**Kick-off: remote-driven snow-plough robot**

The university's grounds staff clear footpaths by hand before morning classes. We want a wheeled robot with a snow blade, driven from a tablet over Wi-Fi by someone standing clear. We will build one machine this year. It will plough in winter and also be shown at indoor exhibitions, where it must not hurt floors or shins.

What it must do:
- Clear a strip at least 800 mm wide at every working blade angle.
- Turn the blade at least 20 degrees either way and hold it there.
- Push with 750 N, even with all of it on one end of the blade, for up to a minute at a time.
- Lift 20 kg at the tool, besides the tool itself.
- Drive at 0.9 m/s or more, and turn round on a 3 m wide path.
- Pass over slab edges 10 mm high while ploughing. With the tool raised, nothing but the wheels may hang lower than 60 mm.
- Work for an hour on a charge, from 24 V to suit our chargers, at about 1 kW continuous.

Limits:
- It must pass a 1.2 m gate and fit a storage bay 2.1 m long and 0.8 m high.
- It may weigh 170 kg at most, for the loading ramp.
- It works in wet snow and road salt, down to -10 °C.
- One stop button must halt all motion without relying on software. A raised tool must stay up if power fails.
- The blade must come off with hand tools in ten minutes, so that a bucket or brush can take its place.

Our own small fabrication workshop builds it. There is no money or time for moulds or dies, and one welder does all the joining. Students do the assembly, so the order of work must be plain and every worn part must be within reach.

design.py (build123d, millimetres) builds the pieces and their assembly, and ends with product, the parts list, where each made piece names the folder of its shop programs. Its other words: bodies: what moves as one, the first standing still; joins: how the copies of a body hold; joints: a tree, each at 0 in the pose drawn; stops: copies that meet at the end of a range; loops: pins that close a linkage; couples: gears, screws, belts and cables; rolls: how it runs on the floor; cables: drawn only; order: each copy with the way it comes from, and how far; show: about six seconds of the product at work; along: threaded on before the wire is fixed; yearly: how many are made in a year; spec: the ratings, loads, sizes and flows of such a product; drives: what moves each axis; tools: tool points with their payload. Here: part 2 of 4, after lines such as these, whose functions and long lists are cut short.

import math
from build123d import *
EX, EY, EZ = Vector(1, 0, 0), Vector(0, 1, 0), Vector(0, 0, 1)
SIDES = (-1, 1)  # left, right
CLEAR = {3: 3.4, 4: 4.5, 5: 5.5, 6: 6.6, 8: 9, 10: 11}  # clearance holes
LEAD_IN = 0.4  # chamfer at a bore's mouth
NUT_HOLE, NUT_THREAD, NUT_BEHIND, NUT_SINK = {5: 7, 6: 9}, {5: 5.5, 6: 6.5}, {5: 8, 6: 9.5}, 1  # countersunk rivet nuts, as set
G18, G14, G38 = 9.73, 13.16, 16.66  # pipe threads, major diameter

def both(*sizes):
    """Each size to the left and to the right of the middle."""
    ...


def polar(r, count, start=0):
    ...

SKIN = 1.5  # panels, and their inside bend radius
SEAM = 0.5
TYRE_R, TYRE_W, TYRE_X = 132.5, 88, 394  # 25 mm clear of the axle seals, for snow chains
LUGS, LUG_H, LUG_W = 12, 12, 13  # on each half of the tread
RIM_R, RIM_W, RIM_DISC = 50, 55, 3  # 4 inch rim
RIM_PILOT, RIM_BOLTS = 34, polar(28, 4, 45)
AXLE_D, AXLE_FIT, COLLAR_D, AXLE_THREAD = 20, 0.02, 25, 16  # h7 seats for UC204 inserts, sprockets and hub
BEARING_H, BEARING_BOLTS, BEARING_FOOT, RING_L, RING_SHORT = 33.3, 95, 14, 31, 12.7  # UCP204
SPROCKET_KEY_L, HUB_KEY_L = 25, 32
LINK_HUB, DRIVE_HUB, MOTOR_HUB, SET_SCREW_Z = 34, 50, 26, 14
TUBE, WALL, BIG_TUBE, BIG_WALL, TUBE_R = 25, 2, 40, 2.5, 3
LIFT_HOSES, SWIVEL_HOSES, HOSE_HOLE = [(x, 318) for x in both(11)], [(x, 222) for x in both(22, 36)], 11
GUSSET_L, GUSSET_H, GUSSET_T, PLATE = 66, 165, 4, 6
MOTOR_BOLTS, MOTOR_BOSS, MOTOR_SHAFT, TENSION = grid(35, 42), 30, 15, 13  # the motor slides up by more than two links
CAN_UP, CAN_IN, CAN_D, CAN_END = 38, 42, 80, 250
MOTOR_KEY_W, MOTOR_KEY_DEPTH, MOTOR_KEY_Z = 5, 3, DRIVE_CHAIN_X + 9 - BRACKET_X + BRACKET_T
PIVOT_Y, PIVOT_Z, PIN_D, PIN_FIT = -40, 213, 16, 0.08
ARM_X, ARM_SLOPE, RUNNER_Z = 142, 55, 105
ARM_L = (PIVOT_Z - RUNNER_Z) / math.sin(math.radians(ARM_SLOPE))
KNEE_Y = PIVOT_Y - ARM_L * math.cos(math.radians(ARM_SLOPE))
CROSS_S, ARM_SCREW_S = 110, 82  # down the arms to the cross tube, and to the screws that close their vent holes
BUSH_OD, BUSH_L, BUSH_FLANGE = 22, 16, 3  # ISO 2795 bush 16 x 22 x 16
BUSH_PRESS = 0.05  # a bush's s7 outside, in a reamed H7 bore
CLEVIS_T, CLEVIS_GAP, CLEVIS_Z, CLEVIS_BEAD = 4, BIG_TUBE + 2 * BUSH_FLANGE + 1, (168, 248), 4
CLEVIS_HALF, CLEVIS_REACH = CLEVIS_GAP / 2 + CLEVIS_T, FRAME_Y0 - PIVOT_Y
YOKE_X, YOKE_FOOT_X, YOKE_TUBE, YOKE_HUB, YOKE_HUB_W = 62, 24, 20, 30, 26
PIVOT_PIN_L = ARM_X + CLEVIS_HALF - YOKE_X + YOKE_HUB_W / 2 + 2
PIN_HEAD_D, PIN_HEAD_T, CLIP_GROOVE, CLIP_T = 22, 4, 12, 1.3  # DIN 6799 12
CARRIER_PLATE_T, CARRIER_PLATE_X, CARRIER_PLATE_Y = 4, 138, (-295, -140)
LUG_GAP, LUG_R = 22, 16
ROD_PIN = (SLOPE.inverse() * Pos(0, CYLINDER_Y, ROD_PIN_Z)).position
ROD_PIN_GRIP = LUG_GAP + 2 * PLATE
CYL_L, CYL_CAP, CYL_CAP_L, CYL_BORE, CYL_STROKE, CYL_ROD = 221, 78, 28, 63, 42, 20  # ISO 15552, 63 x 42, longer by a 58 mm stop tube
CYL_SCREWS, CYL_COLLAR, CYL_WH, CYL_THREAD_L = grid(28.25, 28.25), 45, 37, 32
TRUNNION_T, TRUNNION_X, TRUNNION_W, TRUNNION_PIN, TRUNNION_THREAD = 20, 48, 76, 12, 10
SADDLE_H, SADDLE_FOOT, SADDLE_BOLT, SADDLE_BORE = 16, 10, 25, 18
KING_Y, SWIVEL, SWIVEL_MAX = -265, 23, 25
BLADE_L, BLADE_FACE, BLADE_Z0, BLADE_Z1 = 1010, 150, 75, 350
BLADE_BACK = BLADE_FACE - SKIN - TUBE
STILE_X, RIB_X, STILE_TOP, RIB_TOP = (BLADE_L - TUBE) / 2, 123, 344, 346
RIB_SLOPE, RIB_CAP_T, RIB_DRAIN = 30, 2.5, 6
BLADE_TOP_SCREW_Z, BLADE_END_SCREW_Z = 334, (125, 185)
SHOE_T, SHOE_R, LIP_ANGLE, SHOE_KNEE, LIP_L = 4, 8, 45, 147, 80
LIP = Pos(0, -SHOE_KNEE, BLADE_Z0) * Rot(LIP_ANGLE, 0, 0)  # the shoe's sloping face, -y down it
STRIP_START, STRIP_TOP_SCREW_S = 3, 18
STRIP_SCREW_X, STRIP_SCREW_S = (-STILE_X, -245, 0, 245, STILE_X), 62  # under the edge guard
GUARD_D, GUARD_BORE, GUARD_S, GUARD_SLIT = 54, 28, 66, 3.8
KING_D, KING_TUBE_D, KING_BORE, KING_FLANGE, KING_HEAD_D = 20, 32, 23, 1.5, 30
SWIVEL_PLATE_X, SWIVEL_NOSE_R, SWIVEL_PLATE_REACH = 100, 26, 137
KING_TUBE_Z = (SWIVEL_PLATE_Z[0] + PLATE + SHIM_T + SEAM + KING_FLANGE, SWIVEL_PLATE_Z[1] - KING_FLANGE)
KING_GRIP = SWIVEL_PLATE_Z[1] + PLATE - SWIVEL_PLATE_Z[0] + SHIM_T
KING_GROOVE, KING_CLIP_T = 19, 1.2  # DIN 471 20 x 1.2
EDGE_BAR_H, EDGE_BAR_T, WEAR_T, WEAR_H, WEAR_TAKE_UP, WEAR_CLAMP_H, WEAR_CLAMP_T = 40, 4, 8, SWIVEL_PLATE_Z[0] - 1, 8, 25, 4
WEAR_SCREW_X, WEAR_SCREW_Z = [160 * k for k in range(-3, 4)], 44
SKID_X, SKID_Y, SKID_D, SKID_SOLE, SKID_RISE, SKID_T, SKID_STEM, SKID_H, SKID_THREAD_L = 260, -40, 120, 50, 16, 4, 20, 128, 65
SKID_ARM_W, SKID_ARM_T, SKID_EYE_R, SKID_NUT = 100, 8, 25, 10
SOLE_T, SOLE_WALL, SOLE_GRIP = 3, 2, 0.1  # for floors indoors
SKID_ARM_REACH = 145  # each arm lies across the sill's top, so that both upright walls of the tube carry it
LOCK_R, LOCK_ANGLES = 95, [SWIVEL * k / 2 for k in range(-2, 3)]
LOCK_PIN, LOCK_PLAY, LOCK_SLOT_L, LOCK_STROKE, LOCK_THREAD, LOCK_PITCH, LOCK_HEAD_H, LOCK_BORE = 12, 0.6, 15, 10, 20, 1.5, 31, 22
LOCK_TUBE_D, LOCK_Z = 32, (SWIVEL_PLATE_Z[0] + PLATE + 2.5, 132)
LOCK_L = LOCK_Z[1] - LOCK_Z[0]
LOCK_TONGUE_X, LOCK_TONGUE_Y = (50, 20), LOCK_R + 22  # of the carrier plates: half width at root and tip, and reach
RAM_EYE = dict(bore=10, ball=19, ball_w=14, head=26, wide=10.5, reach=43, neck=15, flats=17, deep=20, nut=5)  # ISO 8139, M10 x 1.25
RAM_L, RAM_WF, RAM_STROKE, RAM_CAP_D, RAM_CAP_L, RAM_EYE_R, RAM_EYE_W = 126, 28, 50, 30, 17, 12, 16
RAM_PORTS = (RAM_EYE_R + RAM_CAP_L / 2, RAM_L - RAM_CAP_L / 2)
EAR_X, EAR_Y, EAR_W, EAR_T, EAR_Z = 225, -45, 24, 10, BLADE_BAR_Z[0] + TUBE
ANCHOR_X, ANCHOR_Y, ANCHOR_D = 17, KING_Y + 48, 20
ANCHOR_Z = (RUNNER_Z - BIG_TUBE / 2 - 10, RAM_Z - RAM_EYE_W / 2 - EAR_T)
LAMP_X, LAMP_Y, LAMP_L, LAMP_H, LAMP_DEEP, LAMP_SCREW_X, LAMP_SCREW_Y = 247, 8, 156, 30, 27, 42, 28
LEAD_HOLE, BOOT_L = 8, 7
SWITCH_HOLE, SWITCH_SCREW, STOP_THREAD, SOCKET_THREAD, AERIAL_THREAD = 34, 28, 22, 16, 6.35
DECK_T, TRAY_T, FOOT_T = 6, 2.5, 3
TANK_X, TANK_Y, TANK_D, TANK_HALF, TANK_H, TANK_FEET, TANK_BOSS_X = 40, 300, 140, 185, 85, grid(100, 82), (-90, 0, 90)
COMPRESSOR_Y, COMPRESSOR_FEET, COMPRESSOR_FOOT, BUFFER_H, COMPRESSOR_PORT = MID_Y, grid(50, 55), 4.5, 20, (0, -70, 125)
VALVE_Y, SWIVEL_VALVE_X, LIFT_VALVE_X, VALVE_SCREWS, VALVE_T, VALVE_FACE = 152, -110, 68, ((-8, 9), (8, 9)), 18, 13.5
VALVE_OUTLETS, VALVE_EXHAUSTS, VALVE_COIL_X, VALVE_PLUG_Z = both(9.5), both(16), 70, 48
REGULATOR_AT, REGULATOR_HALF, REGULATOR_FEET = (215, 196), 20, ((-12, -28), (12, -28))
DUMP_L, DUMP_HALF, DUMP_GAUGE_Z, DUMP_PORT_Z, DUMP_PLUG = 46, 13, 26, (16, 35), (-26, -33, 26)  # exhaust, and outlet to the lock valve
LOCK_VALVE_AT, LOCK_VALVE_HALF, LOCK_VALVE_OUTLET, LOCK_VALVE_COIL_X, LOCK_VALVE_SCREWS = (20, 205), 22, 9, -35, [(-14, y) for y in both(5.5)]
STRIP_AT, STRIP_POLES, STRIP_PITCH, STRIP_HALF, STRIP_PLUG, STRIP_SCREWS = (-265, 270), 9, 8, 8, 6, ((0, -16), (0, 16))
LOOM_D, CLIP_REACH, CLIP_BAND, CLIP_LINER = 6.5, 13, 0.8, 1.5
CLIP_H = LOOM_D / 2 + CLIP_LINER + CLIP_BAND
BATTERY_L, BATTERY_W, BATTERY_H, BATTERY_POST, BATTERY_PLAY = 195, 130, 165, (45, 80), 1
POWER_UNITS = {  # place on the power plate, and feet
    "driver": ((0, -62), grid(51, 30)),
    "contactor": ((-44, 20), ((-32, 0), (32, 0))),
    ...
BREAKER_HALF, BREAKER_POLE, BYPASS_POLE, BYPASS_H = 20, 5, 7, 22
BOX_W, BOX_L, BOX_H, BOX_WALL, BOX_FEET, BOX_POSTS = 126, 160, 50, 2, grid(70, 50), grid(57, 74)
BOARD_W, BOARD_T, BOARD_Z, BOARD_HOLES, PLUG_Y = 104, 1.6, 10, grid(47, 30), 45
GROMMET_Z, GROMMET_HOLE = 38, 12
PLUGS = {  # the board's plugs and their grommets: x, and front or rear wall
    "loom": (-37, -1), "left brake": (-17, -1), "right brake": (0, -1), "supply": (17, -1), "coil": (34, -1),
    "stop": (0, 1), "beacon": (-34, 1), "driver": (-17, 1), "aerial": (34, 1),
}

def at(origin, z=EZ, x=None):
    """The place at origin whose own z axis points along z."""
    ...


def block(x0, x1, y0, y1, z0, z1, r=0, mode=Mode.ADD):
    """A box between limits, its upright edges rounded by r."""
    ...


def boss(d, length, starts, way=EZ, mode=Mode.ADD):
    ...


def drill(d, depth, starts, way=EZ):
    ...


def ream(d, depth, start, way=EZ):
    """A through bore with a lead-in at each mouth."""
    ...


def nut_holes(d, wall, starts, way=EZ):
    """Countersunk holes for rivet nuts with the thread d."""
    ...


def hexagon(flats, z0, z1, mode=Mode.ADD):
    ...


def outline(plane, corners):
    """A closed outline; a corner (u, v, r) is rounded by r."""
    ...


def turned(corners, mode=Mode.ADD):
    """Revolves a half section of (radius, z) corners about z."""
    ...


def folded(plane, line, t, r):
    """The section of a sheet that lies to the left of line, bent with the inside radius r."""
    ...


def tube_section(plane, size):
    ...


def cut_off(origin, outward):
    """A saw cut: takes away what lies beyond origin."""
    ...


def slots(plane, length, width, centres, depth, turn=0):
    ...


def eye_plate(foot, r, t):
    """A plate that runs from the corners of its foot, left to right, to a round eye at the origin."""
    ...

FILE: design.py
def make_control_lid():
    x, y = BOX_W / 2 + 0.4, BOX_L / 2 + 0.4
    with BuildPart() as lid:
        block(-x - BOX_WALL, x + BOX_WALL, -y - BOX_WALL, y + BOX_WALL, -3, BOX_WALL, 8.4)
        block(-x, x, -y, y, -3, 0, 6.4, Mode.SUBTRACT)  # the rim sheds drips and locates the lid
        for u, wall in PLUGS.values():  # tongues close the notches and hold the grommets down
            half, face = GROMMET_HOLE / 2 - 0.3, wall * BOX_L / 2
            block(u - half, u + half, face, face - wall * BOX_WALL, GROMMET_Z + 4 - BOX_H, 0)
            drill(GROMMET_HOLE, BOX_WALL, [(u, face, GROMMET_Z - BOX_H)], -EY * wall)
        drill(CLEAR[3], BOX_WALL, BOX_POSTS)
    return lid.part


def make_control_board():
    with BuildPart() as board:
        block(-BOARD_W / 2, BOARD_W / 2, -BOARD_W / 2, BOARD_W / 2, 0, BOARD_T)
        drill(3.2, BOARD_T, BOARD_HOLES)
    return board.part


# ---------------------------------------------------------------- lift, and the MIG-welded carrier

def make_clevis():  # welded to the hitch plate; all four cheeks are then reamed in one line
    z0, z1 = (z - PIVOT_Z for z in CLEVIS_Z)
    tip = -CLEVIS_REACH - 20
    with BuildPart() as clevis:
        extrude(folded(Plane.XY.offset(z0), [(CLEVIS_HALF, tip), (CLEVIS_HALF, 0), (-CLEVIS_HALF, 0), (-CLEVIS_HALF, tip)], CLEVIS_T, CLEVIS_T), amount=z1 - z0, dir=EZ)
        cheek = [(0, z0), (-22, z0), (tip, -16, 12), (tip, 16, 12), (-22, z1), (0, z1)]
        extrude(outline(Plane.YZ, cheek), amount=CLEVIS_HALF, both=True, mode=Mode.INTERSECT)
        ream(PIN_D, 2 * CLEVIS_HALF, (-CLEVIS_HALF, -CLEVIS_REACH, 0), EX)
    return clevis.part


def bush_block(size, wide):
    """A length of square bar, reamed along x for bushes."""
    with BuildPart() as bar:
        block(-wide / 2, wide / 2, -size / 2, size / 2, -size / 2, size / 2)
        ream(BUSH_OD, wide, (-wide / 2, 0, 0), EX)
    return bar.part


def make_pivot_block():
    return bush_block(BIG_TUBE, BIG_TUBE)


def make_yoke_hub():
    return bush_block(YOKE_HUB, YOKE_HUB_W)


def make_arm():
    with BuildPart() as arm:
        extrude(tube_section(Plane.XZ.offset(BIG_TUBE / 2), BIG_TUBE), amount=ARM_L)
        cut_off((0, -ARM_L, 0), (-EY).rotate(Axis.X, -ARM_SLOPE / 2))
        drill(4, BIG_TUBE, [(-BIG_TUBE / 2, -ARM_SCREW_S, 0)], EX)
    return arm.part


RUNNER_L = KNEE_Y - KING_Y + (BLADE_BACK - ARM_X * math.sin(math.radians(SWIVEL_MAX))) / math.cos(math.radians(SWIVEL_MAX))


def runner(side):
    """The level part of an arm; its mitred nose is the blade's swivel stop."""
    with BuildPart() as tube:
        extrude(tube_section(Plane.XZ.offset(-BIG_TUBE), BIG_TUBE), amount=RUNNER_L + 2 * BIG_TUBE)
        cut_off((0, 0, 0), EY.rotate(Axis.X, ARM_SLOPE / 2))
        cut_off((0, -RUNNER_L, 0), (-EY).rotate(Axis.Z, side * SWIVEL_MAX))
    return tube.part


def make_runner_left():
    return runner(-1)


def make_runner_right():
    return runner(1)


def make_cross_tube():
    with BuildPart() as tube:
        extrude(tube_section(Plane.YZ, BIG_TUBE), amount=ARM_X - BIG_TUBE / 2, both=True)
    return tube.part


YOKE_DROP = CROSS_S - BIG_TUBE / 2 - YOKE_HUB / 2
YOKE_L, YOKE_LEAN = math.hypot(YOKE_DROP, YOKE_X - YOKE_FOOT_X), math.degrees(math.atan2(YOKE_X - YOKE_FOOT_X, YOKE_DROP))


def make_yoke_leg():
    with BuildPart() as leg:
        extrude(tube_section(Plane.XZ, YOKE_TUBE), amount=YOKE_L, both=True)
        for end in SIDES:
            cut_off(EY * end * YOKE_L / 2, (EY * end).rotate(Axis.Z, YOKE_LEAN))
    return leg.part


def make_rod_lug():
    with BuildPart() as lug:
        eye_plate([(y - CROSS_S - ROD_PIN.Y, BIG_TUBE / 2 - ROD_PIN.Z) for y in both(BIG_TUBE / 2 - TUBE_R)], LUG_R, PLATE)
        ream(PIN_D, PLATE, (0, 0))
    return lug.part


def make_carrier_plate():
    (front, rear), (root, tip) = (y - KING_Y for y in CARRIER_PLATE_Y), LOCK_TONGUE_X
    right = [(tip, -LOCK_TONGUE_Y, 15), (root, front, 15), (CARRIER_PLATE_X, front, 4), (CARRIER_PLATE_X, rear, 4)]
    with BuildPart() as plate:
        extrude(outline(Plane.XY, right + [(-x, y, r) for x, y, r in right[::-1]]), amount=CARRIER_PLATE_T, dir=EZ)
        drill(LOCK_TUBE_D + 0.4, CARRIER_PLATE_T, [(0, -LOCK_R)])
        drill(KING_TUBE_D + 0.4, CARRIER_PLATE_T, [(0, 0)])
        drill(ANCHOR_D + 0.4, CARRIER_PLATE_T, [(0, ANCHOR_Y - KING_Y)])
    return plate.part


def make_kingpin_tube():
    high = KING_TUBE_Z[1] - KING_TUBE_Z[0]
    with BuildPart() as tube:
        boss(KING_TUBE_D, high, [(0, 0)])
        ream(KING_BORE, high, (0, 0))
    return tube.part


def make_lock_tube():
    with BuildPart() as tube:
        boss(LOCK_TUBE_D, LOCK_L, [(0, 0)])
        drill(LOCK_THREAD, LOCK_L, [(0, 0)])
    return tube.part


def make_anchor_post():
    with BuildPart() as post:
        boss(ANCHOR_D, ANCHOR_Z[1] - ANCHOR_Z[0], [(0, 0)])
    return post.part


def make_anchor_head():
    with BuildPart() as head:
        with BuildSketch():
            SlotCenterToCenter(2 * ANCHOR_X, ANCHOR_D + 2)
        extrude(amount=EAR_T)
        drill(6, EAR_T, [(x, 0) for x in both(ANCHOR_X)])
    return head.part


def make_trunnion_plate():
    with BuildPart() as plate:
        block(-TRUNNION_X, TRUNNION_X, -TRUNNION_W / 2, TRUNNION_W / 2, -TRUNNION_T / 2, TRUNNION_T / 2, 8)
        drill(CYL_COLLAR + SEAM, TRUNNION_T, [(0, 0, -TRUNNION_T / 2)])  # ISO 15552 front face: 45 collar, 56.5 square
        drill(CLEAR[8], TRUNNION_T, [(x, y, -TRUNNION_T / 2) for x, y in CYL_SCREWS])
        for side in SIDES:
            drill(TRUNNION_THREAD, TRUNNION_X, [EX * side * TRUNNION_X], -EX * side)
    return plate.part


def make_trunnion_block():
    half, neck, foot = SADDLE_BOLT + 10, SADDLE_H - 1, SADDLE_FOOT - SADDLE_H
    with BuildPart() as saddle:
        with BuildSketch():
            with BuildLine():
                Polyline((-neck, 0), (-neck, foot), (-half, foot), (-half, -SADDLE_H), (half, -SADDLE_H), (half, foot), (neck, foot), (neck, 0))
                ThreePointArc((neck, 0), (0, neck), (-neck, 0))
            make_face()
        extrude(amount=TRUNNION_T / 2, both=True)
        ream(SADDLE_BORE, TRUNNION_T, (0, 0, -TRUNNION_T / 2))
        drill(CLEAR[8], SADDLE_FOOT, [(x, -SADDLE_H, 0) for x in both(SADDLE_BOLT)], EY)
    return saddle.part


def pin_section(d, length, grip, groove, clip_t, head):
    """Half of a headed pin that points down from z = 0, with a clip's groove just beyond its grip."""
    r, z0, z1 = (d - PIN_FIT) / 2, -grip - 0.4, -grip - 0.4 - clip_t - 0.1
    return [(0, -length), (r - 1, -length), (r, 1 - length), (r, z1), (groove / 2, z1), (groove / 2, z0), (r, z0), (r, 0),
            (head / 2, 0), (head / 2, PIN_HEAD_T - 1), (head / 2 - 1, PIN_HEAD_T), (0, PIN_HEAD_T)]


PIVOT_PIN = pin_section(PIN_D, PIVOT_PIN_L, 2 * CLEVIS_HALF, CLIP_GROOVE, CLIP_T, PIN_HEAD_D)
EYE_PIN = pin_section(PIN_D, ROD_PIN_GRIP + 7, ROD_PIN_GRIP, CLIP_GROOVE, CLIP_T, PIN_HEAD_D)
KINGPIN = pin_section(KING_D, KING_GRIP + 7, KING_GRIP, KING_GROOVE, KING_CLIP_T, KING_HEAD_D)


def make_pivot_pin():
    with BuildPart() as pin:
        turned(PIVOT_PIN)
    return pin.part


def make_rod_pin():
    with BuildPart() as pin:
        turned(EYE_PIN)
    return pin.part


def make_kingpin():
    with BuildPart() as pin:
        turned(KINGPIN)
    return pin.part


# ---------------------------------------------------------------- blade

BLADE_SCREWS = [(x, BLADE_TOP_SCREW_Z) for x in both(RIB_X, STILE_X)] + [(x, z) for x in both(STILE_X) for z in BLADE_END_SCREW_Z]
SHOE_SCREWS = [(x, -STRIP_TOP_SCREW_S) for x in both(RIB_X, STILE_X)] + [(x, -STRIP_SCREW_S) for x in STRIP_SCREW_X]
UPRIGHT_Z = BLADE_Z0 + TUBE
RIB_MIDDLE_Z = RIB_TOP - TUBE / 2 * math.tan(math.radians(RIB_SLOPE))


def blade_tube(length):
    with BuildPart() as tube:
        extrude(tube_section(Plane.YZ, TUBE), amount=length / 2, both=True)
    return tube.part


def make_blade_sill():
    return blade_tube(BLADE_L)


def make_blade_middle_bar():
    return blade_tube(2 * RIB_X - TUBE)


def make_blade_wing_bar():
    return blade_tube(STILE_X - RIB_X - TUBE)


def make_blade_stile():
    with BuildPart() as tube:
        extrude(tube_section(Plane.XY, TUBE), amount=STILE_TOP - UPRIGHT_Z)
        nut_holes(5, WALL, [(0, -TUBE / 2, z - UPRIGHT_Z) for z in (BLADE_TOP_SCREW_Z, *BLADE_END_SCREW_Z)], EY)
    return tube.part


def make_stile_cap():
    half = TUBE / 2 - 1
    with BuildPart() as cap:
        block(-half, half, -half, half, 0, SHOE_T, 2)
    return cap.part


def make_blade_rib():
    with BuildPart() as tube:
        extrude(tube_section(Plane.XY, TUBE), amount=RIB_TOP + 1 - UPRIGHT_Z)
        cut_off((0, 0, RIB_MIDDLE_Z - UPRIGHT_Z), EZ.rotate(Axis.X, -RIB_SLOPE))
        nut_holes(5, WALL, [(0, -TUBE / 2, BLADE_TOP_SCREW_Z - UPRIGHT_Z)], EY)
        drill(RIB_DRAIN, WALL, [(0, TUBE / 2, RIB_DRAIN)], -EY)  # what seeps past the rivet nut runs out here
    return tube.part


def make_rib_cap():
    half, long = TUBE / 2 - 1, 13.5
    with BuildPart() as cap:
        block(-half, half, -long, long, 0, RIB_CAP_T, 2)
    return cap.part


def make_blade_shoe():
    tip = (LIP * Pos(0, -LIP_L, 0)).position
    with BuildPart() as shoe:
        extrude(folded(Plane.YZ, [(-BLADE_BACK, BLADE_Z0), (-SHOE_KNEE, BLADE_Z0), (tip.Y, tip.Z)], SHOE_T, SHOE_R), amount=BLADE_L / 2, both=True)
        with Locations(LIP):
            drill(4, SHOE_T, SHOE_SCREWS, -EZ)
    return shoe.part


def make_swivel_plate():
    x = SWIVEL_PLATE_X
    with BuildPart() as plate:
        eye_plate([(-x, -BLADE_BACK), (-x, -SWIVEL_PLATE_REACH), (x, -SWIVEL_PLATE_REACH), (x, -BLADE_BACK)], SWIVEL_NOSE_R, PLATE)
        ream(KING_D, PLATE, (0, 0))
        for angle in LOCK_ANGLES:
            slots(Plane.XY, LOCK_SLOT_L, LOCK_PIN + LOCK_PLAY, [(-EY * LOCK_R).rotate(Axis.Z, angle)], PLATE, 90 + angle)
    return plate.part


def make_edge_bar():
    top = BLADE_Z0 - SHOE_T
    with BuildPart() as bar:
        block(-BLADE_L / 2, BLADE_L / 2, top - EDGE_BAR_H, top, 0, EDGE_BAR_T)
        drill(5, EDGE_BAR_T, [(x, WEAR_SCREW_Z) for x in WEAR_SCREW_X])
    return bar.part


def make_wear_strip():  # it is let down in its slots as it wears
    with BuildPart() as strip:
        block(-BLADE_L / 2, BLADE_L / 2, 0, WEAR_H, 0, WEAR_T)
        slots(Plane.XY, WEAR_T + WEAR_TAKE_UP, WEAR_T, [(x, WEAR_SCREW_Z + WEAR_TAKE_UP / 2) for x in WEAR_SCREW_X], WEAR_T, 90)
    return strip.part


def make_wear_clamp():
    with BuildPart() as clamp:
        block(-BLADE_L / 2, BLADE_L / 2, -WEAR_CLAMP_H / 2, WEAR_CLAMP_H / 2, 0, WEAR_CLAMP_T)
        drill(CLEAR[5], WEAR_CLAMP_T, [(x, 0) for x in WEAR_SCREW_X])
    return clamp.part


def make_skid_arm():
    with BuildPart() as arm:
        eye_plate([(x, -SKID_ARM_REACH - SKID_Y) for x in both(SKID_ARM_W / 2)], SKID_EYE_R, SKID_ARM_T)
        drill(SKID_STEM + 1, SKID_ARM_T, [(0, 0)])
    return arm.part


def make_skid_shoe():  # its dish rides up a raised slab from any side
    sole, rim, stem = SKID_SOLE / 2, SKID_D / 2, SKID_STEM / 2
    with BuildPart() as skid:
        turned([(0, 0), (sole, 0, 30), (rim, SKID_RISE), (rim - 2, SKID_RISE + SKID_T), (sole - 1, SKID_T, 26), (stem, SKID_T, 3),
                (stem, SKID_H - 1), (stem - 1, SKID_H), (0, SKID_H)])
    return skid.part


def make_skid_sole():  # printed, and pushed over a skid's rim
    flat, rim, slope = SKID_SOLE / 2, SKID_D / 2, 2 * SKID_RISE / (SKID_D - SKID_SOLE)
    inside, outside, top = rim - SOLE_GRIP, rim + SOLE_WALL, SOLE_T + SKID_RISE + SKID_T
    with BuildPart() as sole:
        turned([(0, 0), (flat, 0, 30), (outside, (outside - flat) * slope), (outside, top),
                (inside, top), (inside, SOLE_T + (inside - flat) * slope), (flat, SOLE_T, 30), (0, SOLE_T)])
    return sole.part


def make_cylinder_ear():
    with BuildPart() as ear:
        eye_plate([(x, -SWIVEL_PLATE_REACH - EAR_Y) for x in both(EAR_W / 2)], EAR_W / 2, EAR_T)
        drill(RAM_EYE["bore"], EAR_T, [(0, 0)])
    return ear.part


def make_blade_skin():
    with BuildPart() as skin:
        block(-BLADE_L / 2, BLADE_L / 2, BLADE_Z0, BLADE_Z1, 0, SKIN, 2)
        drill(CLEAR[5], SKIN, BLADE_SCREWS)
    return skin.part


def make_blade_strip():
    with BuildPart() as strip:
        block(-BLADE_L / 2, BLADE_L / 2, -LIP_L, -STRIP_START, 0, SKIN, 2)
        drill(CLEAR[4], SKIN, SHOE_SCREWS)
    return strip.part


def make_edge_guard():
    with BuildPart() as guard:
        with BuildSketch(Plane.YZ):
            Circle(GUARD_D / 2)
            Circle(GUARD_BORE / 2, mode=Mode.SUBTRACT)
            Rectangle(GUARD_D, GUARD_SLIT, align=(Align.MIN, Align.CENTER), mode=Mode.SUBTRACT)  # 30% narrower than the lip that it grips
        extrude(amount=BLADE_L / 2, both=True)
    return guard.part


# ---------------------------------------------------------------- standard fasteners

def shank(d, length):
    tip = min(0.12 * d, 0.6)
    return [(0, -length), (d / 2 - tip, -length), (d / 2, tip - length), (d / 2, 0)]


def make_button_screw(d, length):  # ISO 7380
    r, k = 0.95 * d, 0.55 * d
    with BuildPart() as screw:
        turned(shank(d, length) + [(r, 0), (r, 0.15 * k), (0.75 * r, 0.72 * k, 0.5 * d), (0.42 * r, k), (0, k)])
        hexagon(0.6 * d, 0.4 * k, k, Mode.SUBTRACT)
    return screw.part


def make_cap_screw(d, length):  # ISO 4762
    head, key = {2.5: (4.5, 2), 3: (5.5, 2.5), 4: (7, 3), 8: (13, 6)}[d]
    with BuildPart() as screw:
        turned(shank(d, length) + [(head / 2, 0), (head / 2, 0.9 * d), (0.45 * head, d), (0, d)])
        hexagon(key, 0.45 * d, d, Mode.SUBTRACT)
    return screw.part


def make_tapping_screw(length):  # ST 2.9 pan head
    with BuildPart() as screw:
        turned([(0, -length), (0.3, -length), (1.45, 2.3 - length), (1.45, 0), (2.75, 0), (2.75, 1.4), (1.8, 2.4), (0, 2.4)])
        for x, y in ((1.5, 0.35), (0.35, 1.5)):
            block(-x, x, -y, y, 1.1, 2.4, mode=Mode.SUBTRACT)
    return screw.part


def make_set_screw():  # ISO 4026 M6 x 6
    with BuildPart() as screw:
        turned(shank(6, 6) + [(0, 0)])
        hexagon(3, -2.3, 0, Mode.SUBTRACT)
    return screw.part


FLANGE_HEADS = {6: (14.2, 1.1, 10, 6.6), 8: (18, 1.2, 13, 8.1), 10: (22.3, 1.5, 15, 9.2)}  # DIN 6921: flange, its edge, flats, height


def make_flange_bolt(d, length):
    flange, edge, flats, high = FLANGE_HEADS[d]
    with BuildPart() as bolt:
        turned(shank(d, length) + [(flange / 2, 0), (flange / 2, edge), (flats / 2 - 0.5, 2.2 * edge), (0, 2.2 * edge)])
        hexagon(flats, edge, high)
    return bolt.part


def make_flange_nut(d):  # DIN 6923
    flange, edge, flats, _ = FLANGE_HEADS[d]
    with BuildPart() as nut:
        turned([(0, 0), (flange / 2 - 0.2, 0), (flange / 2 - 0.2, edge), (flats / 2 - 0.5, 2.2 * edge), (0, 2.2 * edge)])
        hexagon(flats, edge, d)
        drill(d, d, [(0, 0)])
    return nut.part


def make_nut(d, flats, high, insert=0):
    with BuildPart() as nut:
        hexagon(flats, 0, high)
        if insert:
            turned([(0, high), (0.47 * flats, high), (0.4 * flats, high + insert), (0, high + insert)])
        drill(d, high + insert, [(0, 0)])
    return nut.part


def make_washer(bore, outside, t):
    with BuildPart() as washer:
        boss(outside, t, [(0, 0)])
        drill(bore, t, [(0, 0)])
    return washer.part


def make_key(wide, length):  # DIN 6885 A, along z, standing on x = 0
    with BuildPart() as key:
        with BuildSketch(Plane.YZ):
            SlotOverall(length, wide, rotation=90)
        extrude(amount=wide)
    return key.part


def make_e_clip():  # DIN 6799 12
    with BuildPart() as clip:
        with BuildSketch():
            Circle(11.5)
            Circle(CLIP_GROOVE / 2, mode=Mode.SUBTRACT)
            Rectangle(12, 10.4, align=(Align.MIN, Align.CENTER), mode=Mode.SUBTRACT)
        extrude(amount=CLIP_T)
    return clip.part


def make_circlip():  # DIN 471 20 x 1.2
    with BuildPart() as ring:
        with BuildSketch():
            with Locations((0, 0.5)):
                Circle(KING_GROOVE / 2 + 2.1)
            with Locations((0, -11)):
                RectangleRounded(11, 5, 1)
            Circle(KING_GROOVE / 2, mode=Mode.SUBTRACT)
            Rectangle(3.6, 15, align=(Align.CENTER, Align.MAX), mode=Mode.SUBTRACT)
            with Locations((-3.7, -11.2), (3.7, -11.2)):
                Circle(1, mode=Mode.SUBTRACT)
        extrude(amount=KING_CLIP_T)
    return ring.part


def make_bush(bore, seat, length, flange, t):
    r = (seat + BUSH_PRESS) / 2
    with BuildPart() as bush:
        turned([(bore / 2, t), (flange / 2, t), (flange / 2, 0), (r, 0), (r, t - length + LEAD_IN), (r - LEAD_IN, t - length), (bore / 2, t - length)])
    return bush.part


def make_shoulder_screw(d, length):  # ISO 7379; the shoulder ends on z = 0
    thread, deep, head, high = {8: (6, 11, 13, 5.5), 12: (10, 16, 18, 9)}[d]
    top = length + high
    with BuildPart() as screw:
        turned(shank(thread, deep) + [(d / 2, 0), (d / 2, length), (head / 2, length), (head / 2, top - 0.5), (head / 2 - 0.5, top), (0, top)])
        hexagon(d / 2, top - 0.6 * high, top, Mode.SUBTRACT)
    return screw.part


def make_rivet():  # closed-end blind rivet 4 x 6, set through two panels
    end = -2 * SKIN - 4
    with BuildPart() as rivet:
        turned([(0, end + 1), (1.2, end + 1), (1.2, 1.7), (2.7, 1.4), (4.2, 0.6), (4.2, 0), (2, 0), (2, -2 * SKIN), (2.9, -2 * SKIN), (2.9, -2 * SKIN - 1.6), (2.1, end), (0, end)])
    return rivet.part


def make_rivet_nut(d, wall):  # as set: its head lies flush, and its neck has folded to a collar behind the wall
    r, end = NUT_HOLE[d] / 2, -wall - NUT_BEHIND[d]
    neck, collar, thread = 0.8 * r, 1.35 * r, end + NUT_THREAD[d]
    with BuildPart() as nut:
        turned([(neck, 0), (r + NUT_SINK, 0), (r, -NUT_SINK), (r, -wall), (collar, -wall), (collar, -wall - 1.5), (r, -wall - 1.5), (r, end),
                (d / 2, end), (d / 2, thread), (neck, thread)])
    return nut.part


def make_p_clip():
    with BuildPart() as clip:
        block(-CLIP_REACH, 7.5, -7.5, 7.5, 0, 2 * CLIP_BAND)
        boss(2 * CLIP_H, 15, [(-CLIP_REACH, -7.5, CLIP_H)], EY)
        drill(LOOM_D, 15, [(-CLIP_REACH, -7.5, CLIP_H)], EY)
        drill(6.4, 2 * CLIP_BAND, [(0, 0)])
    return clip.part


def make_grommet(hole, bore, panel):
    lip = hole / 2 + 1.5
    with BuildPart() as grommet:
        turned([(bore / 2, 1.5), (lip, 1.5, 1), (lip, 0), (hole / 2, 0), (hole / 2, -panel), (lip, -panel), (lip, -panel - 1.5, 1), (bore / 2, -panel - 1.5)])
    return grommet.part


def make_lid_knob():
    with BuildPart() as knob:
        turned(shank(5, 15) + [(6, 0), (6, 7), (12.5, 9), (12.5, 16, 2), (0, 16)])
        drill(7, 16, polar(14, 7))
    return knob.part


# ---------------------------------------------------------------- wheels, and their drive

def make_tyre():
    crown, half, bead = TYRE_R - LUG_H, TYRE_W / 2, RIM_W / 2
    casing = [(RIM_R, bead), (RIM_R + 13, bead), (RIM_R + 26, half - 2, 20), (crown, half - 2, 28)]
    air = [(RIM_R, bead - 8), (RIM_R + 16, bead - 8), (RIM_R + 28, half - 7), (crown - 6, half - 7, 22)]
    tread = [(crown - 30, half), (TYRE_R - 9, half, 5), (TYRE_R, half / 2, 30)]
    whole = lambda corners: corners + [(r, -z, *round_) for r, z, *round_ in corners[::-1]]
    bar = [(-12, -7), (LUG_W - 8, -11), (LUG_W + 33, half + 2), (28, half + 2)]  # from just past the crown back to one shoulder
    with BuildPart() as tyre:
        for side in SIDES:
            for k in range(LUGS):
                seat = Plane(Rot(0, 0, 360 * (k + (side > 0) / 2) / LUGS) * Plane.YZ.offset(crown - 26).location)
                extrude(outline(seat, [(u, side * v) for u, v in bar]), amount=50, dir=seat.z_dir)
        turned(whole(tread), Mode.INTERSECT)
        turned(whole(casing))
        turned(whole(air), Mode.SUBTRACT)
    return tyre.part


def make_rim():
    t, bead = RIM_DISC / 2, RIM_W / 2
    half = [(RIM_PILOT / 2 + 0.1, t), (RIM_R - t, t, 5), (RIM_R - t, bead + t), (RIM_R + 9, bead + t), (RIM_R + 11, bead + 4), (RIM_R + 12, bead + 3), (RIM_R + 10, bead), (RIM_R, bead)]
    with BuildPart() as rim:
        turned(half + [(r, -z, *round_) for r, z, *round_ in half[::-1]])
        drill(CLEAR[8], RIM_DISC, [(x, y, -t) for x, y in RIM_BOLTS])
        boss(7, 9, [(RIM_R - 0.5, 0, 14)], -EX)  # valve
        boss(7.6, 26, [(RIM_R - 8, 0, 10)])
    return rim.part


def make_pillow_block():  # UCP204 housing with its insert's outer ring; the shaft lies along y
    hub = 31.7
    with BuildPart() as housing:
        block(-63.5, 63.5, -19, 19, 0, BEARING_FOOT, 11)
        with BuildSketch(Plane.XZ):
            with Locations((0, BEARING_H)):
                Circle(hub)
            Polygon((-35.5, 7), (35.5, 7), (hub, BEARING_H), (-hub, BEARING_H), align=None)
        extrude(amount=10, both=True)
        boss(7, hub + 6, [(0, 0, BEARING_H)], EZ.rotate(Axis.Y, 40))  # grease nipple
        drill(28.3, 38, [(0, -19, BEARING_H)], EY)
        for side in SIDES:
            drill(43, 11, [(0, side * 8.5, BEARING_H)], EY * side)
        slots(Plane.XY, 18, 13, [(x, 0) for x in both(BEARING_BOLTS / 2)], BEARING_FOOT)
    return housing.part


RING_GRUB = RING_SHORT - RING_L + 4.8


def make_bearing_ring():
    with BuildPart() as ring:
        boss(28.2, RING_L, [(0, 0, RING_SHORT - RING_L)])
        chamfer(ring.edges().filter_by(GeomType.CIRCLE), 0.6)
        drill(AXLE_D, RING_L, [(0, 0, RING_SHORT - RING_L)])
        drill(6, AXLE_D, [(0, 0, RING_GRUB)], EY)
    return ring.part


def pitch_radius(chain, teeth):
    return chain["pitch"] / 2 / math.sin(math.pi / teeth)


def make_sprocket(chain, teeth, hub, length, bore, key, key_top):
    """Teeth centred on z = 0, hub along +z; a tooth gap and the keyway point along +x."""
    p, t = pitch_radius(chain, teeth), chain["tooth"]
    tip, seat, flank = p + 0.2 * chain["pitch"], 0.505 * chain["roller"], 0.12 * chain["roller"] * (teeth + 2)
    wrap = 70 - 45 / teeth
    ray = (-EX).rotate(Axis.Z, -wrap)
    end, centre = EX * p + ray * seat, EX * p + ray * (seat + flank)
    mid, out = (centre - ray.rotate(Axis.Z, math.degrees(s / flank)) * flank for s in (0.25 * chain["pitch"], 0.5 * chain["pitch"]))
    flip = lambda v: (v.X, -v.Y)
    with BuildPart() as sprocket:
        turned([(0, -t / 2), (tip - 4, -t / 2), (tip, 1 - t / 2), (tip, t / 2 - 1), (tip - 4, t / 2), (hub / 2, t / 2), (hub / 2, length - t / 2), (0, length - t / 2)])
        with BuildSketch(mode=Mode.PRIVATE) as gap:
            with BuildLine():
                ThreePointArc(end, (p - seat, 0), flip(end))
                ThreePointArc(flip(end), flip(mid), flip(out))
                Polyline(flip(out), (tip + 3, 0), out)
                ThreePointArc(out, mid, end)
            make_face()
        with BuildSketch(Plane.XY.offset(-t / 2)):
            with PolarLocations(0, teeth):
                add(gap.sketch)
        extrude(amount=t, dir=EZ, mode=Mode.SUBTRACT)
        drill(bore, length, [(0, 0, -t / 2)])
        block(0, key_top, -key / 2, key / 2, -t / 2, length, mode=Mode.SUBTRACT)
        drill(6, hub, [(0, 0, SET_SCREW_Z)], EY)
    return sprocket.part


def make_chain(chain, teeth1, teeth2, centres, links, gap):
    """A closed chain round a sprocket at the origin, which has a tooth gap at the angle gap, and one at x = centres."""
    pitch, r1, r2 = chain["pitch"], pitch_radius(chain, teeth1), pitch_radius(chain, teeth2)
    lean = math.degrees(math.asin((r1 - r2) / centres))
    run, wrap2 = centres * math.cos(math.radians(lean)) / pitch, teeth2 * (0.5 - lean / 180)
    first = (90 - lean - gap) * teeth1 / 360 % 1
    spoke = lambda r, angle: (EX * r).rotate(Axis.Z, angle)
    pins = []
    for s in (first + k for k in range(links)):
        if s < run:
            pins.append(spoke(r1, 90 - lean) + spoke(s * pitch, -lean))
        elif s < run + wrap2:
            pins.append(EX * centres + spoke(r2, 90 - lean - (s - run) * 360 / teeth2))
        elif s < 2 * run + wrap2:
            pins.append(EX * centres + spoke(r2, lean - 90) - spoke((s - run - wrap2) * pitch, lean))
        else:
            pins.append(spoke(r1, lean - 90 - (s - 2 * run - wrap2) * 360 / teeth1))
    middles = [Location((p + q) / 2, math.degrees(math.atan2(q.Y - p.Y, q.X - p.X))) for p, q in zip(pins, pins[1:] + pins[:1])]
    with BuildPart() as loop:
        boss(chain["roller"], chain["inside"], [pin - EZ * chain["inside"] / 2 for pin in pins])
        for layer in (0, 1):  # inner and outer plates
            near = chain["inside"] / 2 + layer * chain["plate"]
            with BuildSketch(Plane.XY.offset(near), Plane.XY.offset(-near - chain["plate"])):
                with Locations(*middles[layer::2]):
                    SlotCenterToCenter(pitch, chain["high"] - 0.8 * layer)
            extrude(amount=chain["plate"])
    return loop.part


def gearmotor(side):
    """Worm box, motor and brake; the mounting face is z = 0, x points up, and the motor lies toward the rear."""
    rear, axis = -EY * side, Vector(CAN_UP, 0, -CAN_IN)
    with BuildPart() as motor:
        block(-52, 78, -55, 55, -76, 0, 18)
        boss(MOTOR_BOSS, 3, [(0, 0)])
        boss(CAN_D, 150, [axis + rear * 55], rear)
        boss(CAN_D - 6, 45, [axis + rear * (CAN_END - 45)], rear)  # brake
        block(CAN_UP + 35, CAN_UP + 55, *sorted((rear.Y * 140, rear.Y * 172)), -CAN_IN - 17, -CAN_IN + 17, 3)  # terminal box
        boss(14, 10, [(78, 0, -CAN_IN)], EX)  # freewheel lever: with the upper tier off, it lets a dead robot be pushed
        block(84, 88, *sorted((0, rear.Y * 75)), -CAN_IN - 6, -CAN_IN + 6)
        drill(MOTOR_SHAFT + 0.1, 43, [(0, 0, 3)], -EZ)
        drill(8, 16, MOTOR_BOLTS, -EZ)
    return motor.part


def make_gearmotor_left():
    return gearmotor(-1)


def make_gearmotor_right():
    return gearmotor(1)


def make_motor_shaft():
    r, end = MOTOR_SHAFT / 2, MOTOR_KEY_Z + SPROCKET_KEY_L / 2 + 2
    with BuildPart() as shaft:
        turned([(0, -39.9), (r, -39.9), (r, end - 0.8), (r - 0.8, end), (0, end)])
        slots(Plane.YZ.offset(r - MOTOR_KEY_DEPTH), SPROCKET_KEY_L, MOTOR_KEY_W, [(0, MOTOR_KEY_Z)], MOTOR_KEY_W, 90)
    return shaft.part


# ---------------------------------------------------------------- air

LIFT_PORTS = (CYL_CAP_L / 2, CYL_L - CYL_CAP_L / 2)

def make_lift_cylinder():  # the front face is z = 0 and the rod points down
    half = CYL_CAP / 2
    with BuildPart() as body:
        for z in (0, CYL_L - CYL_CAP_L):
            block(-half, half, -half, half, z, z + CYL_CAP_L, 6)
        chamfer(body.faces().filter_by(Axis.Z).edges(), 1.5)
        boss(CYL_BORE + 5, CYL_L, [(0, 0)])
        boss(8, CYL_L, CYL_SCREWS)  # tie rods
        boss(13, 6, [(x, y, z) for x, y in CYL_SCREWS for z in (CYL_CAP_L, CYL_L)])
        boss(7, 3, [(0, 6 - half, CYL_L)])  # cushion screw
        boss(CYL_COLLAR, 27, [(0, 0)], -EZ)
        drill(CYL_BORE, CYL_L - 2 * CYL_CAP_L, [(0, 0, CYL_CAP_L)])
        drill(CYL_ROD + 0.1, 27 + CYL_CAP_L, [(0, 0, -27)])
        drill(8, 16, CYL_SCREWS)
        drill(G38, 10, [(0, half, z) for z in LIFT_PORTS], -EY)
        for side in SIDES:
            drill(G38, 10, [(side * half, 0, LIFT_PORTS[1])], -EX * side)  # spare ports
    return body.part


def make_lift_rod():
    top, r, end = CYL_L - CYL_CAP_L - 0.1, CYL_BORE / 2 - 0.1, -CYL_WH - CYL_THREAD_L
    low = CYL_CAP_L + CYL_STROKE + 0.1
    with BuildPart() as rod:
        turned([(0, top), (r, top), (r, low), (CYL_ROD / 2, low), (CYL_ROD / 2, -CYL_WH), (8, -CYL_WH), (8, end + 1), (7, end), (0, end)])
    return rod.part


def make_swivel_cylinder():  # the rear eye turns about x at the origin, the rod points along z, the ports face +x
    with BuildPart() as body:
        boss(26.5, RAM_L - RAM_EYE_R, [(0, 0, RAM_EYE_R)])
        boss(RAM_CAP_D, RAM_CAP_L, [(0, 0, z - RAM_CAP_L / 2) for z in RAM_PORTS])
        boss(22, 22, [(0, 0, RAM_L)])
        eye = RAM_EYE_W / 2 - 0.1
        boss(2 * RAM_EYE_R - 2, 2 * eye, [(-eye, 0, 0)], EX)
        block(-eye, eye, 1 - RAM_EYE_R, RAM_EYE_R - 1, 0, RAM_EYE_R)
        drill(8.05, 2 * eye, [(-eye, 0, 0)], EX)
        drill(25, RAM_L - RAM_EYE_R - 2 * RAM_CAP_L, [(0, 0, RAM_EYE_R + RAM_CAP_L)])
        drill(10.1, RAM_CAP_L + 22, [(0, 0, RAM_L - RAM_CAP_L)])
        drill(G18, 6, [(RAM_CAP_D / 2, 0, z) for z in RAM_PORTS], -EX)
    return body.part


def make_swivel_rod():  # drawn in
    low, high, neck = RAM_EYE_R + RAM_CAP_L + 0.1, RAM_L - RAM_CAP_L - RAM_STROKE - 0.1, RAM_L + RAM_WF
    with BuildPart() as rod:
        turned([(0, low), (12.4, low), (12.4, high), (5, high), (5, neck + 21), (4, neck + 22), (0, neck + 22)])
    return rod.part


LOCK_PISTON_Z, LOCK_PISTON_T = 9, 4


def make_lock_cylinder():
    with BuildPart() as body:
        boss(LOCK_THREAD, LOCK_L, [(0, 0)], -EZ)
        hexagon(30, 0, 7)  # six turns of it lift the pin out of its slot without air
        boss(28, LOCK_HEAD_H, [(0, 0)])
        drill(LOCK_PIN + 0.1, LOCK_L + LOCK_PISTON_Z, [(0, 0, -LOCK_L)])
        drill(LOCK_BORE, LOCK_PISTON_T + LOCK_STROKE + 0.2, [(0, 0, LOCK_PISTON_Z - 0.1)])
        drill(G18, 6, [(0, 0, LOCK_HEAD_H)], -EZ)
    return body.part


def make_lock_pin():  # drawn out, in its slot
    r, piston, tip, top = LOCK_PIN / 2, LOCK_BORE / 2 - 0.1, -LOCK_L - LOCK_STROKE, LOCK_PISTON_Z + LOCK_PISTON_T
    with BuildPart() as pin:
        turned([(0, tip), (r - 1.5, tip), (r, tip + 1.5), (r, LOCK_PISTON_Z), (piston, LOCK_PISTON_Z), (piston, top), (0, top)])
    return pin.part


def make_rod_eye(size):  # the ball's centre is the origin, its bore lies along x, the shank points down
    with BuildPart() as eye:
        boss(size["neck"], size["reach"] - size["head"] / 2 + 1, [(0, 0, -size["reach"])])
        hexagon(size["flats"] + 0.5, -size["reach"], 7 - size["reach"])
        boss(size["head"], size["wide"], [(-size["wide"] / 2, 0, 0)], EX)
        Sphere(size["ball"] / 2 + 0.05, rotation=(0, 90, 0), mode=Mode.SUBTRACT)
        drill(size["bore"], size["deep"], [(0, 0, -size["reach"])])
    return eye.part


def make_eye_ball(size):
    with BuildPart() as ball:
        Sphere(size["ball"] / 2)
        Cylinder(size["ball"], size["ball_w"], mode=Mode.INTERSECT)
        Cylinder(size["bore"] / 2, size["ball"], mode=Mode.SUBTRACT)
    return ball.part


FITTING_L, BRANCH_L, ELBOW_H, ELBOW_L, STUD_L = 22, 32, 14, 22, {G18: 5, G38: 8}


def fitting_stud(thread):
    boss(thread, STUD_L[thread], [(0, 0)], -EZ)
    hexagon(round(thread + 3), 0, 5)


def make_straight_fitting(thread, tube):
    with BuildPart() as fitting:
        fitting_stud(thread)
        boss(tube + 4.5, FITTING_L - 3, [(0, 0)])
        boss(tube + 3, FITTING_L, [(0, 0)])
        drill(tube - 3, FITTING_L + STUD_L[thread], [(0, 0, -STUD_L[thread])])
    return fitting.part


def make_lift_check_valve():  # supply and pilot tubes side by side along x; y points down
    half = LIFT_HOSES[1][0]
    with BuildPart() as valve:
        fitting_stud(G38)
        block(-half - 8, half + 8, -10, 10, 5, BRANCH_L - 3, 4)
        boss(11, 3, [(x, 0, BRANCH_L - 3) for x in both(half)])
        boss(8, 6, [(0, -10, 17)], -EY)  # its button lets the blade down by hand
    return valve.part


def make_breather():
    with BuildPart() as breather:
        fitting_stud(G38)
        turned([(0, 5), (8, 5), (7, 11, 2), (0, 11)])
    return breather.part


def make_elbow_fitting(thread, tube):  # the tube comes from +x
    with BuildPart() as fitting:
        fitting_stud(thread)
        boss(tube + 4, ELBOW_H, [(0, 0)])
        boss(tube + 5, ELBOW_L + tube / 2, [(-tube / 2 - 3, 0, ELBOW_H)], EX)
        boss(tube + 3, ELBOW_L, [(0, 0, ELBOW_H)], EX)
        drill(tube - 2, ELBOW_H + STUD_L[thread], [(0, 0, -STUD_L[thread])])
        drill(tube - 1.5, ELBOW_L + 3, [(-3, 0, ELBOW_H)], EX)
    return fitting.part


def branch_offset(tube):
    return tube / 2 + 2.5


def make_branch_fitting(tube):  # one G1/8 stud, two tubes side by side along x
    with BuildPart() as fitting:
        fitting_stud(G18)
        boss(10, 10, [(0, 0)])
        with BuildSketch(Plane.XY.offset(9)):
            SlotCenterToCenter(2 * branch_offset(tube), tube + 4)
        extrude(amount=BRANCH_L - 12)
        boss(tube + 3, 3, [(x, 0, BRANCH_L - 3) for x in both(branch_offset(tube))])
    return fitting.part


def make_silencer():
    with BuildPart() as silencer:
        fitting_stud(G18)
        turned([(0, 5), (5, 5), (4, 16), (1.5, 16), (1.5, 21), (0, 21)])  # sintered cone and throttle screw
    return silencer.part


def make_port_plug():
    with BuildPart() as plug:
        boss(G38, STUD_L[G38], [(0, 0)], -EZ)
        hexagon(19, 0, 7)
    return plug.part


def make_valve():  # lying flat: outlets to -y, supply and exhausts to +y
    with BuildPart() as valve:
        block(-52, 52, -VALVE_FACE, VALVE_FACE, 0, VALVE_T)
        for x in both(VALVE_COIL_X):
            block(x - 18, x + 18, -8, 8, 3, 15)
            block(x - 13, x + 13, -13, 13, 0, 22, 3)  # coil
            block(x - 8, x + 8, -8, 8, 22, VALVE_PLUG_Z, 2)  # its keyed plug
        drill(G18, 6, [(x, -VALVE_FACE, VALVE_T / 2) for x in VALVE_OUTLETS], EY)
        drill(G18, 6, [(x, VALVE_FACE, VALVE_T / 2) for x in (0, *VALVE_EXHAUSTS)], -EY)
        drill(3.3, VALVE_T, VALVE_SCREWS)
    return valve.part


def make_lock_valve():  # supply at +x, outlet on top; it exhausts through its coil's nut
    half, x = LOCK_VALVE_HALF, LOCK_VALVE_COIL_X
    with BuildPart() as valve:
        block(-half, half, -10, 10, 0, VALVE_T)
        block(x - 13, x + 13, -13, 13, 0, 22, 3)  # coil
        block(x - 8, x + 8, -8, 8, 22, VALVE_PLUG_Z, 2)  # its keyed plug
        drill(G18, 6, [(half, 0, VALVE_T / 2)], -EX)
        drill(G18, 6, [(LOCK_VALVE_OUTLET, 0, VALVE_T)], -EZ)
        drill(3.3, VALVE_T, LOCK_VALVE_SCREWS)
    return valve.part


def make_dump_valve():  # air flows along z; y points down
    half, (x, y, z) = DUMP_HALF, DUMP_PLUG
    with BuildPart() as valve:
        fitting_stud(G18)
        block(-half, half, -half, half, 5, DUMP_L, 2)
        block(x - 13, -half, -11, 11, z - 13, z + 13)  # coil
        block(x - 8, x + 8, y, -11, z - 8, z + 8)  # its keyed plug
        drill(G18, 6, [(0, 0, DUMP_L)], -EZ)
        drill(G14, 10, [(0, -half, DUMP_GAUGE_Z)], EY)
        drill(G18, 6, [(0, half, port) for port in DUMP_PORT_Z], -EY)
    return valve.part


TANK_PORT = TANK_D / 2 + 8


def make_tank():  # its axis is x, TANK_H above the deck
    r, end = TANK_D / 2, TANK_HALF - 8
    with BuildPart() as tank:
        revolve(outline(Plane.XY, [(-end, 0), (end, 0), (end, r, 50), (-end, r, 50)]), axis=Axis.X)
        for x in {x for x, _ in TANK_FEET}:
            reach = TANK_FEET[-1][1] + 8
            block(x - 15, x + 15, -reach, reach, -TANK_H, FOOT_T - TANK_H)
            block(x - 1.5, x + 1.5, -55, 55, -TANK_H, -30)
        boss(22, 2 * TANK_HALF, [(-TANK_HALF, 0, 0)], EX)
        boss(22, TANK_PORT, [(x, 0, 0) for x in TANK_BOSS_X])
        boss(22, TANK_PORT, [(0, 0, 0)], -EZ)
        revolve(outline(Plane.XY, [(2 - end, 0), (end - 2, 0), (end - 2, r - 2, 48), (2 - end, r - 2, 48)]), axis=Axis.X, mode=Mode.SUBTRACT)
        drill(G18, 2 * TANK_HALF, [(-TANK_HALF, 0, 0)], EX)
        drill(G14, TANK_PORT, [(x, 0, 0) for x in TANK_BOSS_X])
        drill(G14, TANK_PORT, [(0, 0, 0)], -EZ)
        drill(CLEAR[6], FOOT_T, [(x, y, -TANK_H) for x, y in TANK_FEET])
    return tank.part


def gauge_stud():
    boss(G14, 9, [(0, 0)], -EZ)
    hexagon(16, 0, 9)


def make_gauge():
    with BuildPart() as gauge:
        gauge_stud()
        boss(49, 27, [(0, -10, 32)], EY)
        drill(44, 2, [(0, 17, 32)], -EY)
    return gauge.part


def make_relief_valve():
    with BuildPart() as valve:
        gauge_stud()
        turned([(0, 9), (7, 9), (7, 34), (2, 36), (2, 42), (5, 42), (5, 45), (0, 45)])
        drill(4, 14, [(-7, 0, 16)], EX)
        with Locations((0, 0, 53)):
            Torus(9, 1, rotation=(90, 0, 0))  # its ring empties the tank for service
    return valve.part


def make_pressure_switch():
    with BuildPart() as switch:
        gauge_stud()
        block(-18, 18, -18, 18, 9, 48, 5)
    return switch.part


def make_drain_valve():  # it blows the tank's water down through the belly pan's hole
    with BuildPart() as valve:
        gauge_stud()
        turned([(0, 9), (16, 9, 2), (16, 32, 5), (4, 34), (4, 40), (0, 40)])
    return valve.part


def make_regulator():  # air flows along -x
    with BuildPart() as regulator:
        block(-REGULATOR_HALF, REGULATOR_HALF, -35, 12, 0, FOOT_T, 3)
        block(-REGULATOR_HALF, REGULATOR_HALF, 9, 12, 0, TANK_H)  # its stand
        block(-REGULATOR_HALF, REGULATOR_HALF, -REGULATOR_HALF, REGULATOR_HALF, TANK_H - 15, TANK_H + 15, 4)
        turned([(0, 14), (4, 14), (4, 22), (16, 28), (16, TANK_H), (15, TANK_H), (15, TANK_H + 28), (17, TANK_H + 28), (16, TANK_H + 55, 3), (0, TANK_H + 55)])  # bowl and knob
        for side in SIDES:
            drill(G18, 7, [(side * REGULATOR_HALF, 0, TANK_H)], -EX * side)
        drill(CLEAR[4], FOOT_T, REGULATOR_FEET)
    return regulator.part


COMPRESSOR_POLES = [(x, 55, 88) for x in both(10)]


def make_compressor():
    _, front, port = COMPRESSOR_PORT
    with BuildPart() as compressor:
        block(-60, 60, -66, 66, 0, COMPRESSOR_FOOT, 8)
        block(-30, 30, front, -18, FOOT_T, 78, 8)  # crankcase
        block(-20, 20, -18, 60, FOOT_T, 20)
        boss(70, 100, [(0, -20, 42)], EY)  # motor
        boss(38, 40, [(0, -44, 78)])
        boss(52, 2.5, [(0, -44, z) for z in range(82, 112, 6)])  # cooling fins
        block(-26, 26, front, -18, port - 11, port + 11, 6)  # head
        boss(30, 22, [(0, -18, port)], EY)  # intake filter
        block(-18, 18, 45, 65, 70, COMPRESSOR_POLES[0][2], 3)
        drill(G18, 7, [COMPRESSOR_PORT], EY)
        drill(CLEAR[6], COMPRESSOR_FOOT, COMPRESSOR_FEET)
    return compressor.part


def make_buffer():
    with BuildPart() as buffer:
        turned(shank(6, 18) + [(10, 0), (10, BUFFER_H), (0, BUFFER_H)])
        drill(6, 6, [(0, 0, BUFFER_H)], -EZ)
    return buffer.part


# ---------------------------------------------------------------- electrics

POST_H, POST_D = 16, 14


def make_battery():
    with BuildPart() as battery:
        block(-BATTERY_W / 2, BATTERY_W / 2, -BATTERY_L / 2, BATTERY_L / 2, 0, BATTERY_H, 5)
        chamfer(battery.faces().filter_by(Axis.Z).edges(), 2)
        boss(POST_D, POST_H, [(BATTERY_POST[0], y, BATTERY_H) for y in both(BATTERY_POST[1])])  # M6 terminals with their lugs
    return battery.part


def foot_plate(unit, margin_x, margin_y):
    feet = POWER_UNITS[unit][1]
    x, y = feet[-1][0] + margin_x, feet[-1][1] + margin_y
    block(-x, x, -y, y, 0, FOOT_T, 3)
    drill(CLEAR[4], FOOT_T, feet)


def make_motor_driver():
    with BuildPart() as driver:
        foot_plate("driver", 5, 8)
        for side in SIDES:  # finned heat sinks
            block(side * 34, side * 37, -38, 38, FOOT_T, 42)
            for y in range(-36, 37, 8):
                block(side * 37, side * 45, y - 1, y + 1, FOOT_T, 42)
        block(-34, 34, -38, 38, FOOT_T, 9)
        block(-33, 33, -38, -24, 9, 20)  # power terminals
        block(-15, 15, 28, 38, 9, 18)  # signal terminals
        boss(20, 28, [(x, 2, 9) for x in both(16)])  # capacitors
    return driver.part


def make_contactor():
    with BuildPart() as contactor:
        foot_plate("contactor", 6, 15)
        boss(46, 58, [(0, 0)])
        boss(8, 12, [(0, y, 58) for y in both(11)])
        block(-33, -20, -20, -8, 30, 46)  # coil plug
    return contactor.part


def make_fuse_block():
    with BuildPart() as fuses:
        foot_plate("fuse block", 25, 5)
        block(-24, 24, -30, 30, FOOT_T, 26, 3)
        boss(6, 8, [(0, 11, 26), (16, 0, 26)])  # feed and return
        block(-6, 20, -27, -6, 26, 50, 2)  # the compressor's relay
    return fuses.part


def make_main_fuse():
    with BuildPart() as fuse:
        foot_plate("main fuse", 5, 13)
        block(-35, 35, -12, 12, FOOT_T, 22, 3)
        boss(8, 12, [(x, 0, 22) for x in both(25)])
    return fuse.part


def make_motor_breaker():  # both its terminals face -y
    with BuildPart() as breaker:
        foot_plate("left breaker", 11, 5)
        block(-11, 11, -BREAKER_HALF, BREAKER_HALF, FOOT_T, 24, 2)
    return breaker.part


def bypass(unit, half):
    """A unit in a metal case, with two terminals on top."""
    with BuildPart() as case:
        foot_plate(unit, 4, 9)
        block(-half, half, -8, 8, FOOT_T, BYPASS_H - 5, 1)
        boss(4, 5, [(x, 0, BYPASS_H - 5) for x in both(BYPASS_POLE)])
    return case.part


def make_precharge_resistor():
    return bypass("resistor", 14)


def make_bypass_diode():
    return bypass("diode", 11)


def strip_pole(k):
    return STRIP_PITCH * (k - (STRIP_POLES - 1) / 2)


def make_terminal_strip():  # with the loom's plug at -x, and a keyed plug for each lead at +x
    half, out = STRIP_POLES * STRIP_PITCH / 2, STRIP_HALF + STRIP_PLUG
    with BuildPart() as strip:
        block(-STRIP_HALF, STRIP_HALF, -half, half, 0, 8)
        block(-out, -STRIP_HALF, -12, 12, 1, 10)
        for y in map(strip_pole, range(STRIP_POLES)):
            block(STRIP_HALF, out, y - 3, y + 3, 1.5, 7.5)
        drill(2.7, 8, STRIP_SCREWS)
    return strip.part


def make_main_switch():  # the panel's inner face is z = 0, y points up
    with BuildPart() as switch:
        block(-35, 35, -28, 28, -36, 0, 6)
        boss(SWITCH_HOLE - 1, 8, [(0, 0)])
        block(-5, 5, -15, 15, 8, 26, 3)  # grip
        boss(8, 10, [(x, -28, -22) for x in both(25)], -EY)
        drill(5, 12, [(x, 0) for x in both(SWITCH_SCREW)], -EZ)
    return switch.part


def make_stop_button():  # the panel's outer face is z = 0
    with BuildPart() as button:
        turned([(0, -13), (STOP_THREAD / 2, -13), (STOP_THREAD / 2, 0), (14.75, 0), (14.75, 11), (10, 11), (10, 20), (20, 24), (20, 38, 8), (0, 38)])
    return button.part


def make_stop_contacts():
    with BuildPart() as contacts:
        boss(29, 14, [(0, 0)], -EZ)
        block(-15, 15, -20, 20, -45, -14, 2)
        drill(STOP_THREAD, 13, [(0, 0)], -EZ)
    return contacts.part


SOCKET_FLANGE, SOCKET_TAIL, SOCKET_MATE = 4, 15, 12


def make_charge_socket():  # IEC 61076-2-101, female; the panel's outer face is z = 0
    r, mate, top = SOCKET_THREAD / 2, SOCKET_MATE / 2, SOCKET_FLANGE
    with BuildPart() as socket:
        turned([(0, -SOCKET_TAIL), (r, -SOCKET_TAIL), (r, 0), (10, 0), (10, top), (mate, top), (mate, -5), (4.2, -5), (4.2, top - 0.5), (0, top - 0.5)])
        drill(1, 8, [(x, y, top) for x, y in polar(2.75, 4, 45)], -EZ)
    return socket.part


def make_socket_cap():
    mate = SOCKET_MATE / 2
    with BuildPart() as cap:
        turned([(0, 0), (4.5, 0), (4.5, -7), (mate, -7), (mate, 0), (8, 0), (8, 7, 1), (0, 7)])
        drill(2, 7, polar(8.5, 12))  # grip
    return cap.part


def make_aerial():  # the panel's outer face is z = 0, y points up
    with BuildPart() as aerial:
        boss(AERIAL_THREAD, 10, [(0, 0)], -EZ)
        boss(10, 24, [(0, 0)])
        boss(9, 80, [(0, -6, 18)], EY)
    return aerial.part


def lamp_face(y, length, high):
    with BuildSketch(Plane.XZ.offset(-y)) as face:
        with Locations((0, LAMP_H / 2)):
            RectangleRounded(length, high, 0.4 * high)
    return face.sketch


def make_lamp():  # its face is y = 0
    with BuildPart() as lamp:
        extrude(lamp_face(0, LAMP_L, LAMP_H), amount=LAMP_DEEP, dir=EY)
        chamfer(lamp.faces().filter_by(Axis.Y).edges(), 1.5)
        extrude(lamp_face(0, LAMP_L - 16, LAMP_H - 6), amount=6, dir=EY, mode=Mode.SUBTRACT)
        boss(LEAD_HOLE - 0.2, BOOT_L, [(0, LAMP_SCREW_Y - LAMP_Y)], -EZ)  # its keyed M8 plug
        drill(5, 12, [(x, LAMP_SCREW_Y - LAMP_Y) for x in both(LAMP_SCREW_X)])
    return lamp.part


def make_lamp_lens():
    with BuildPart() as lens:
        extrude(lamp_face(-2, LAMP_L - 16, LAMP_H - 6), amount=8, dir=EY)
        cups = [(14 * (k - 4), -2, LAMP_H / 2 + z) for k in range(9) for z in both(5.5)]
        with Locations(*[at(cup, EY) for cup in cups]):
            Cone(4, 1.5, 1.5, align=(Align.CENTER, Align.CENTER, Align.MIN), mode=Mode.SUBTRACT)  # one reflector cup for each LED
    return lens.part
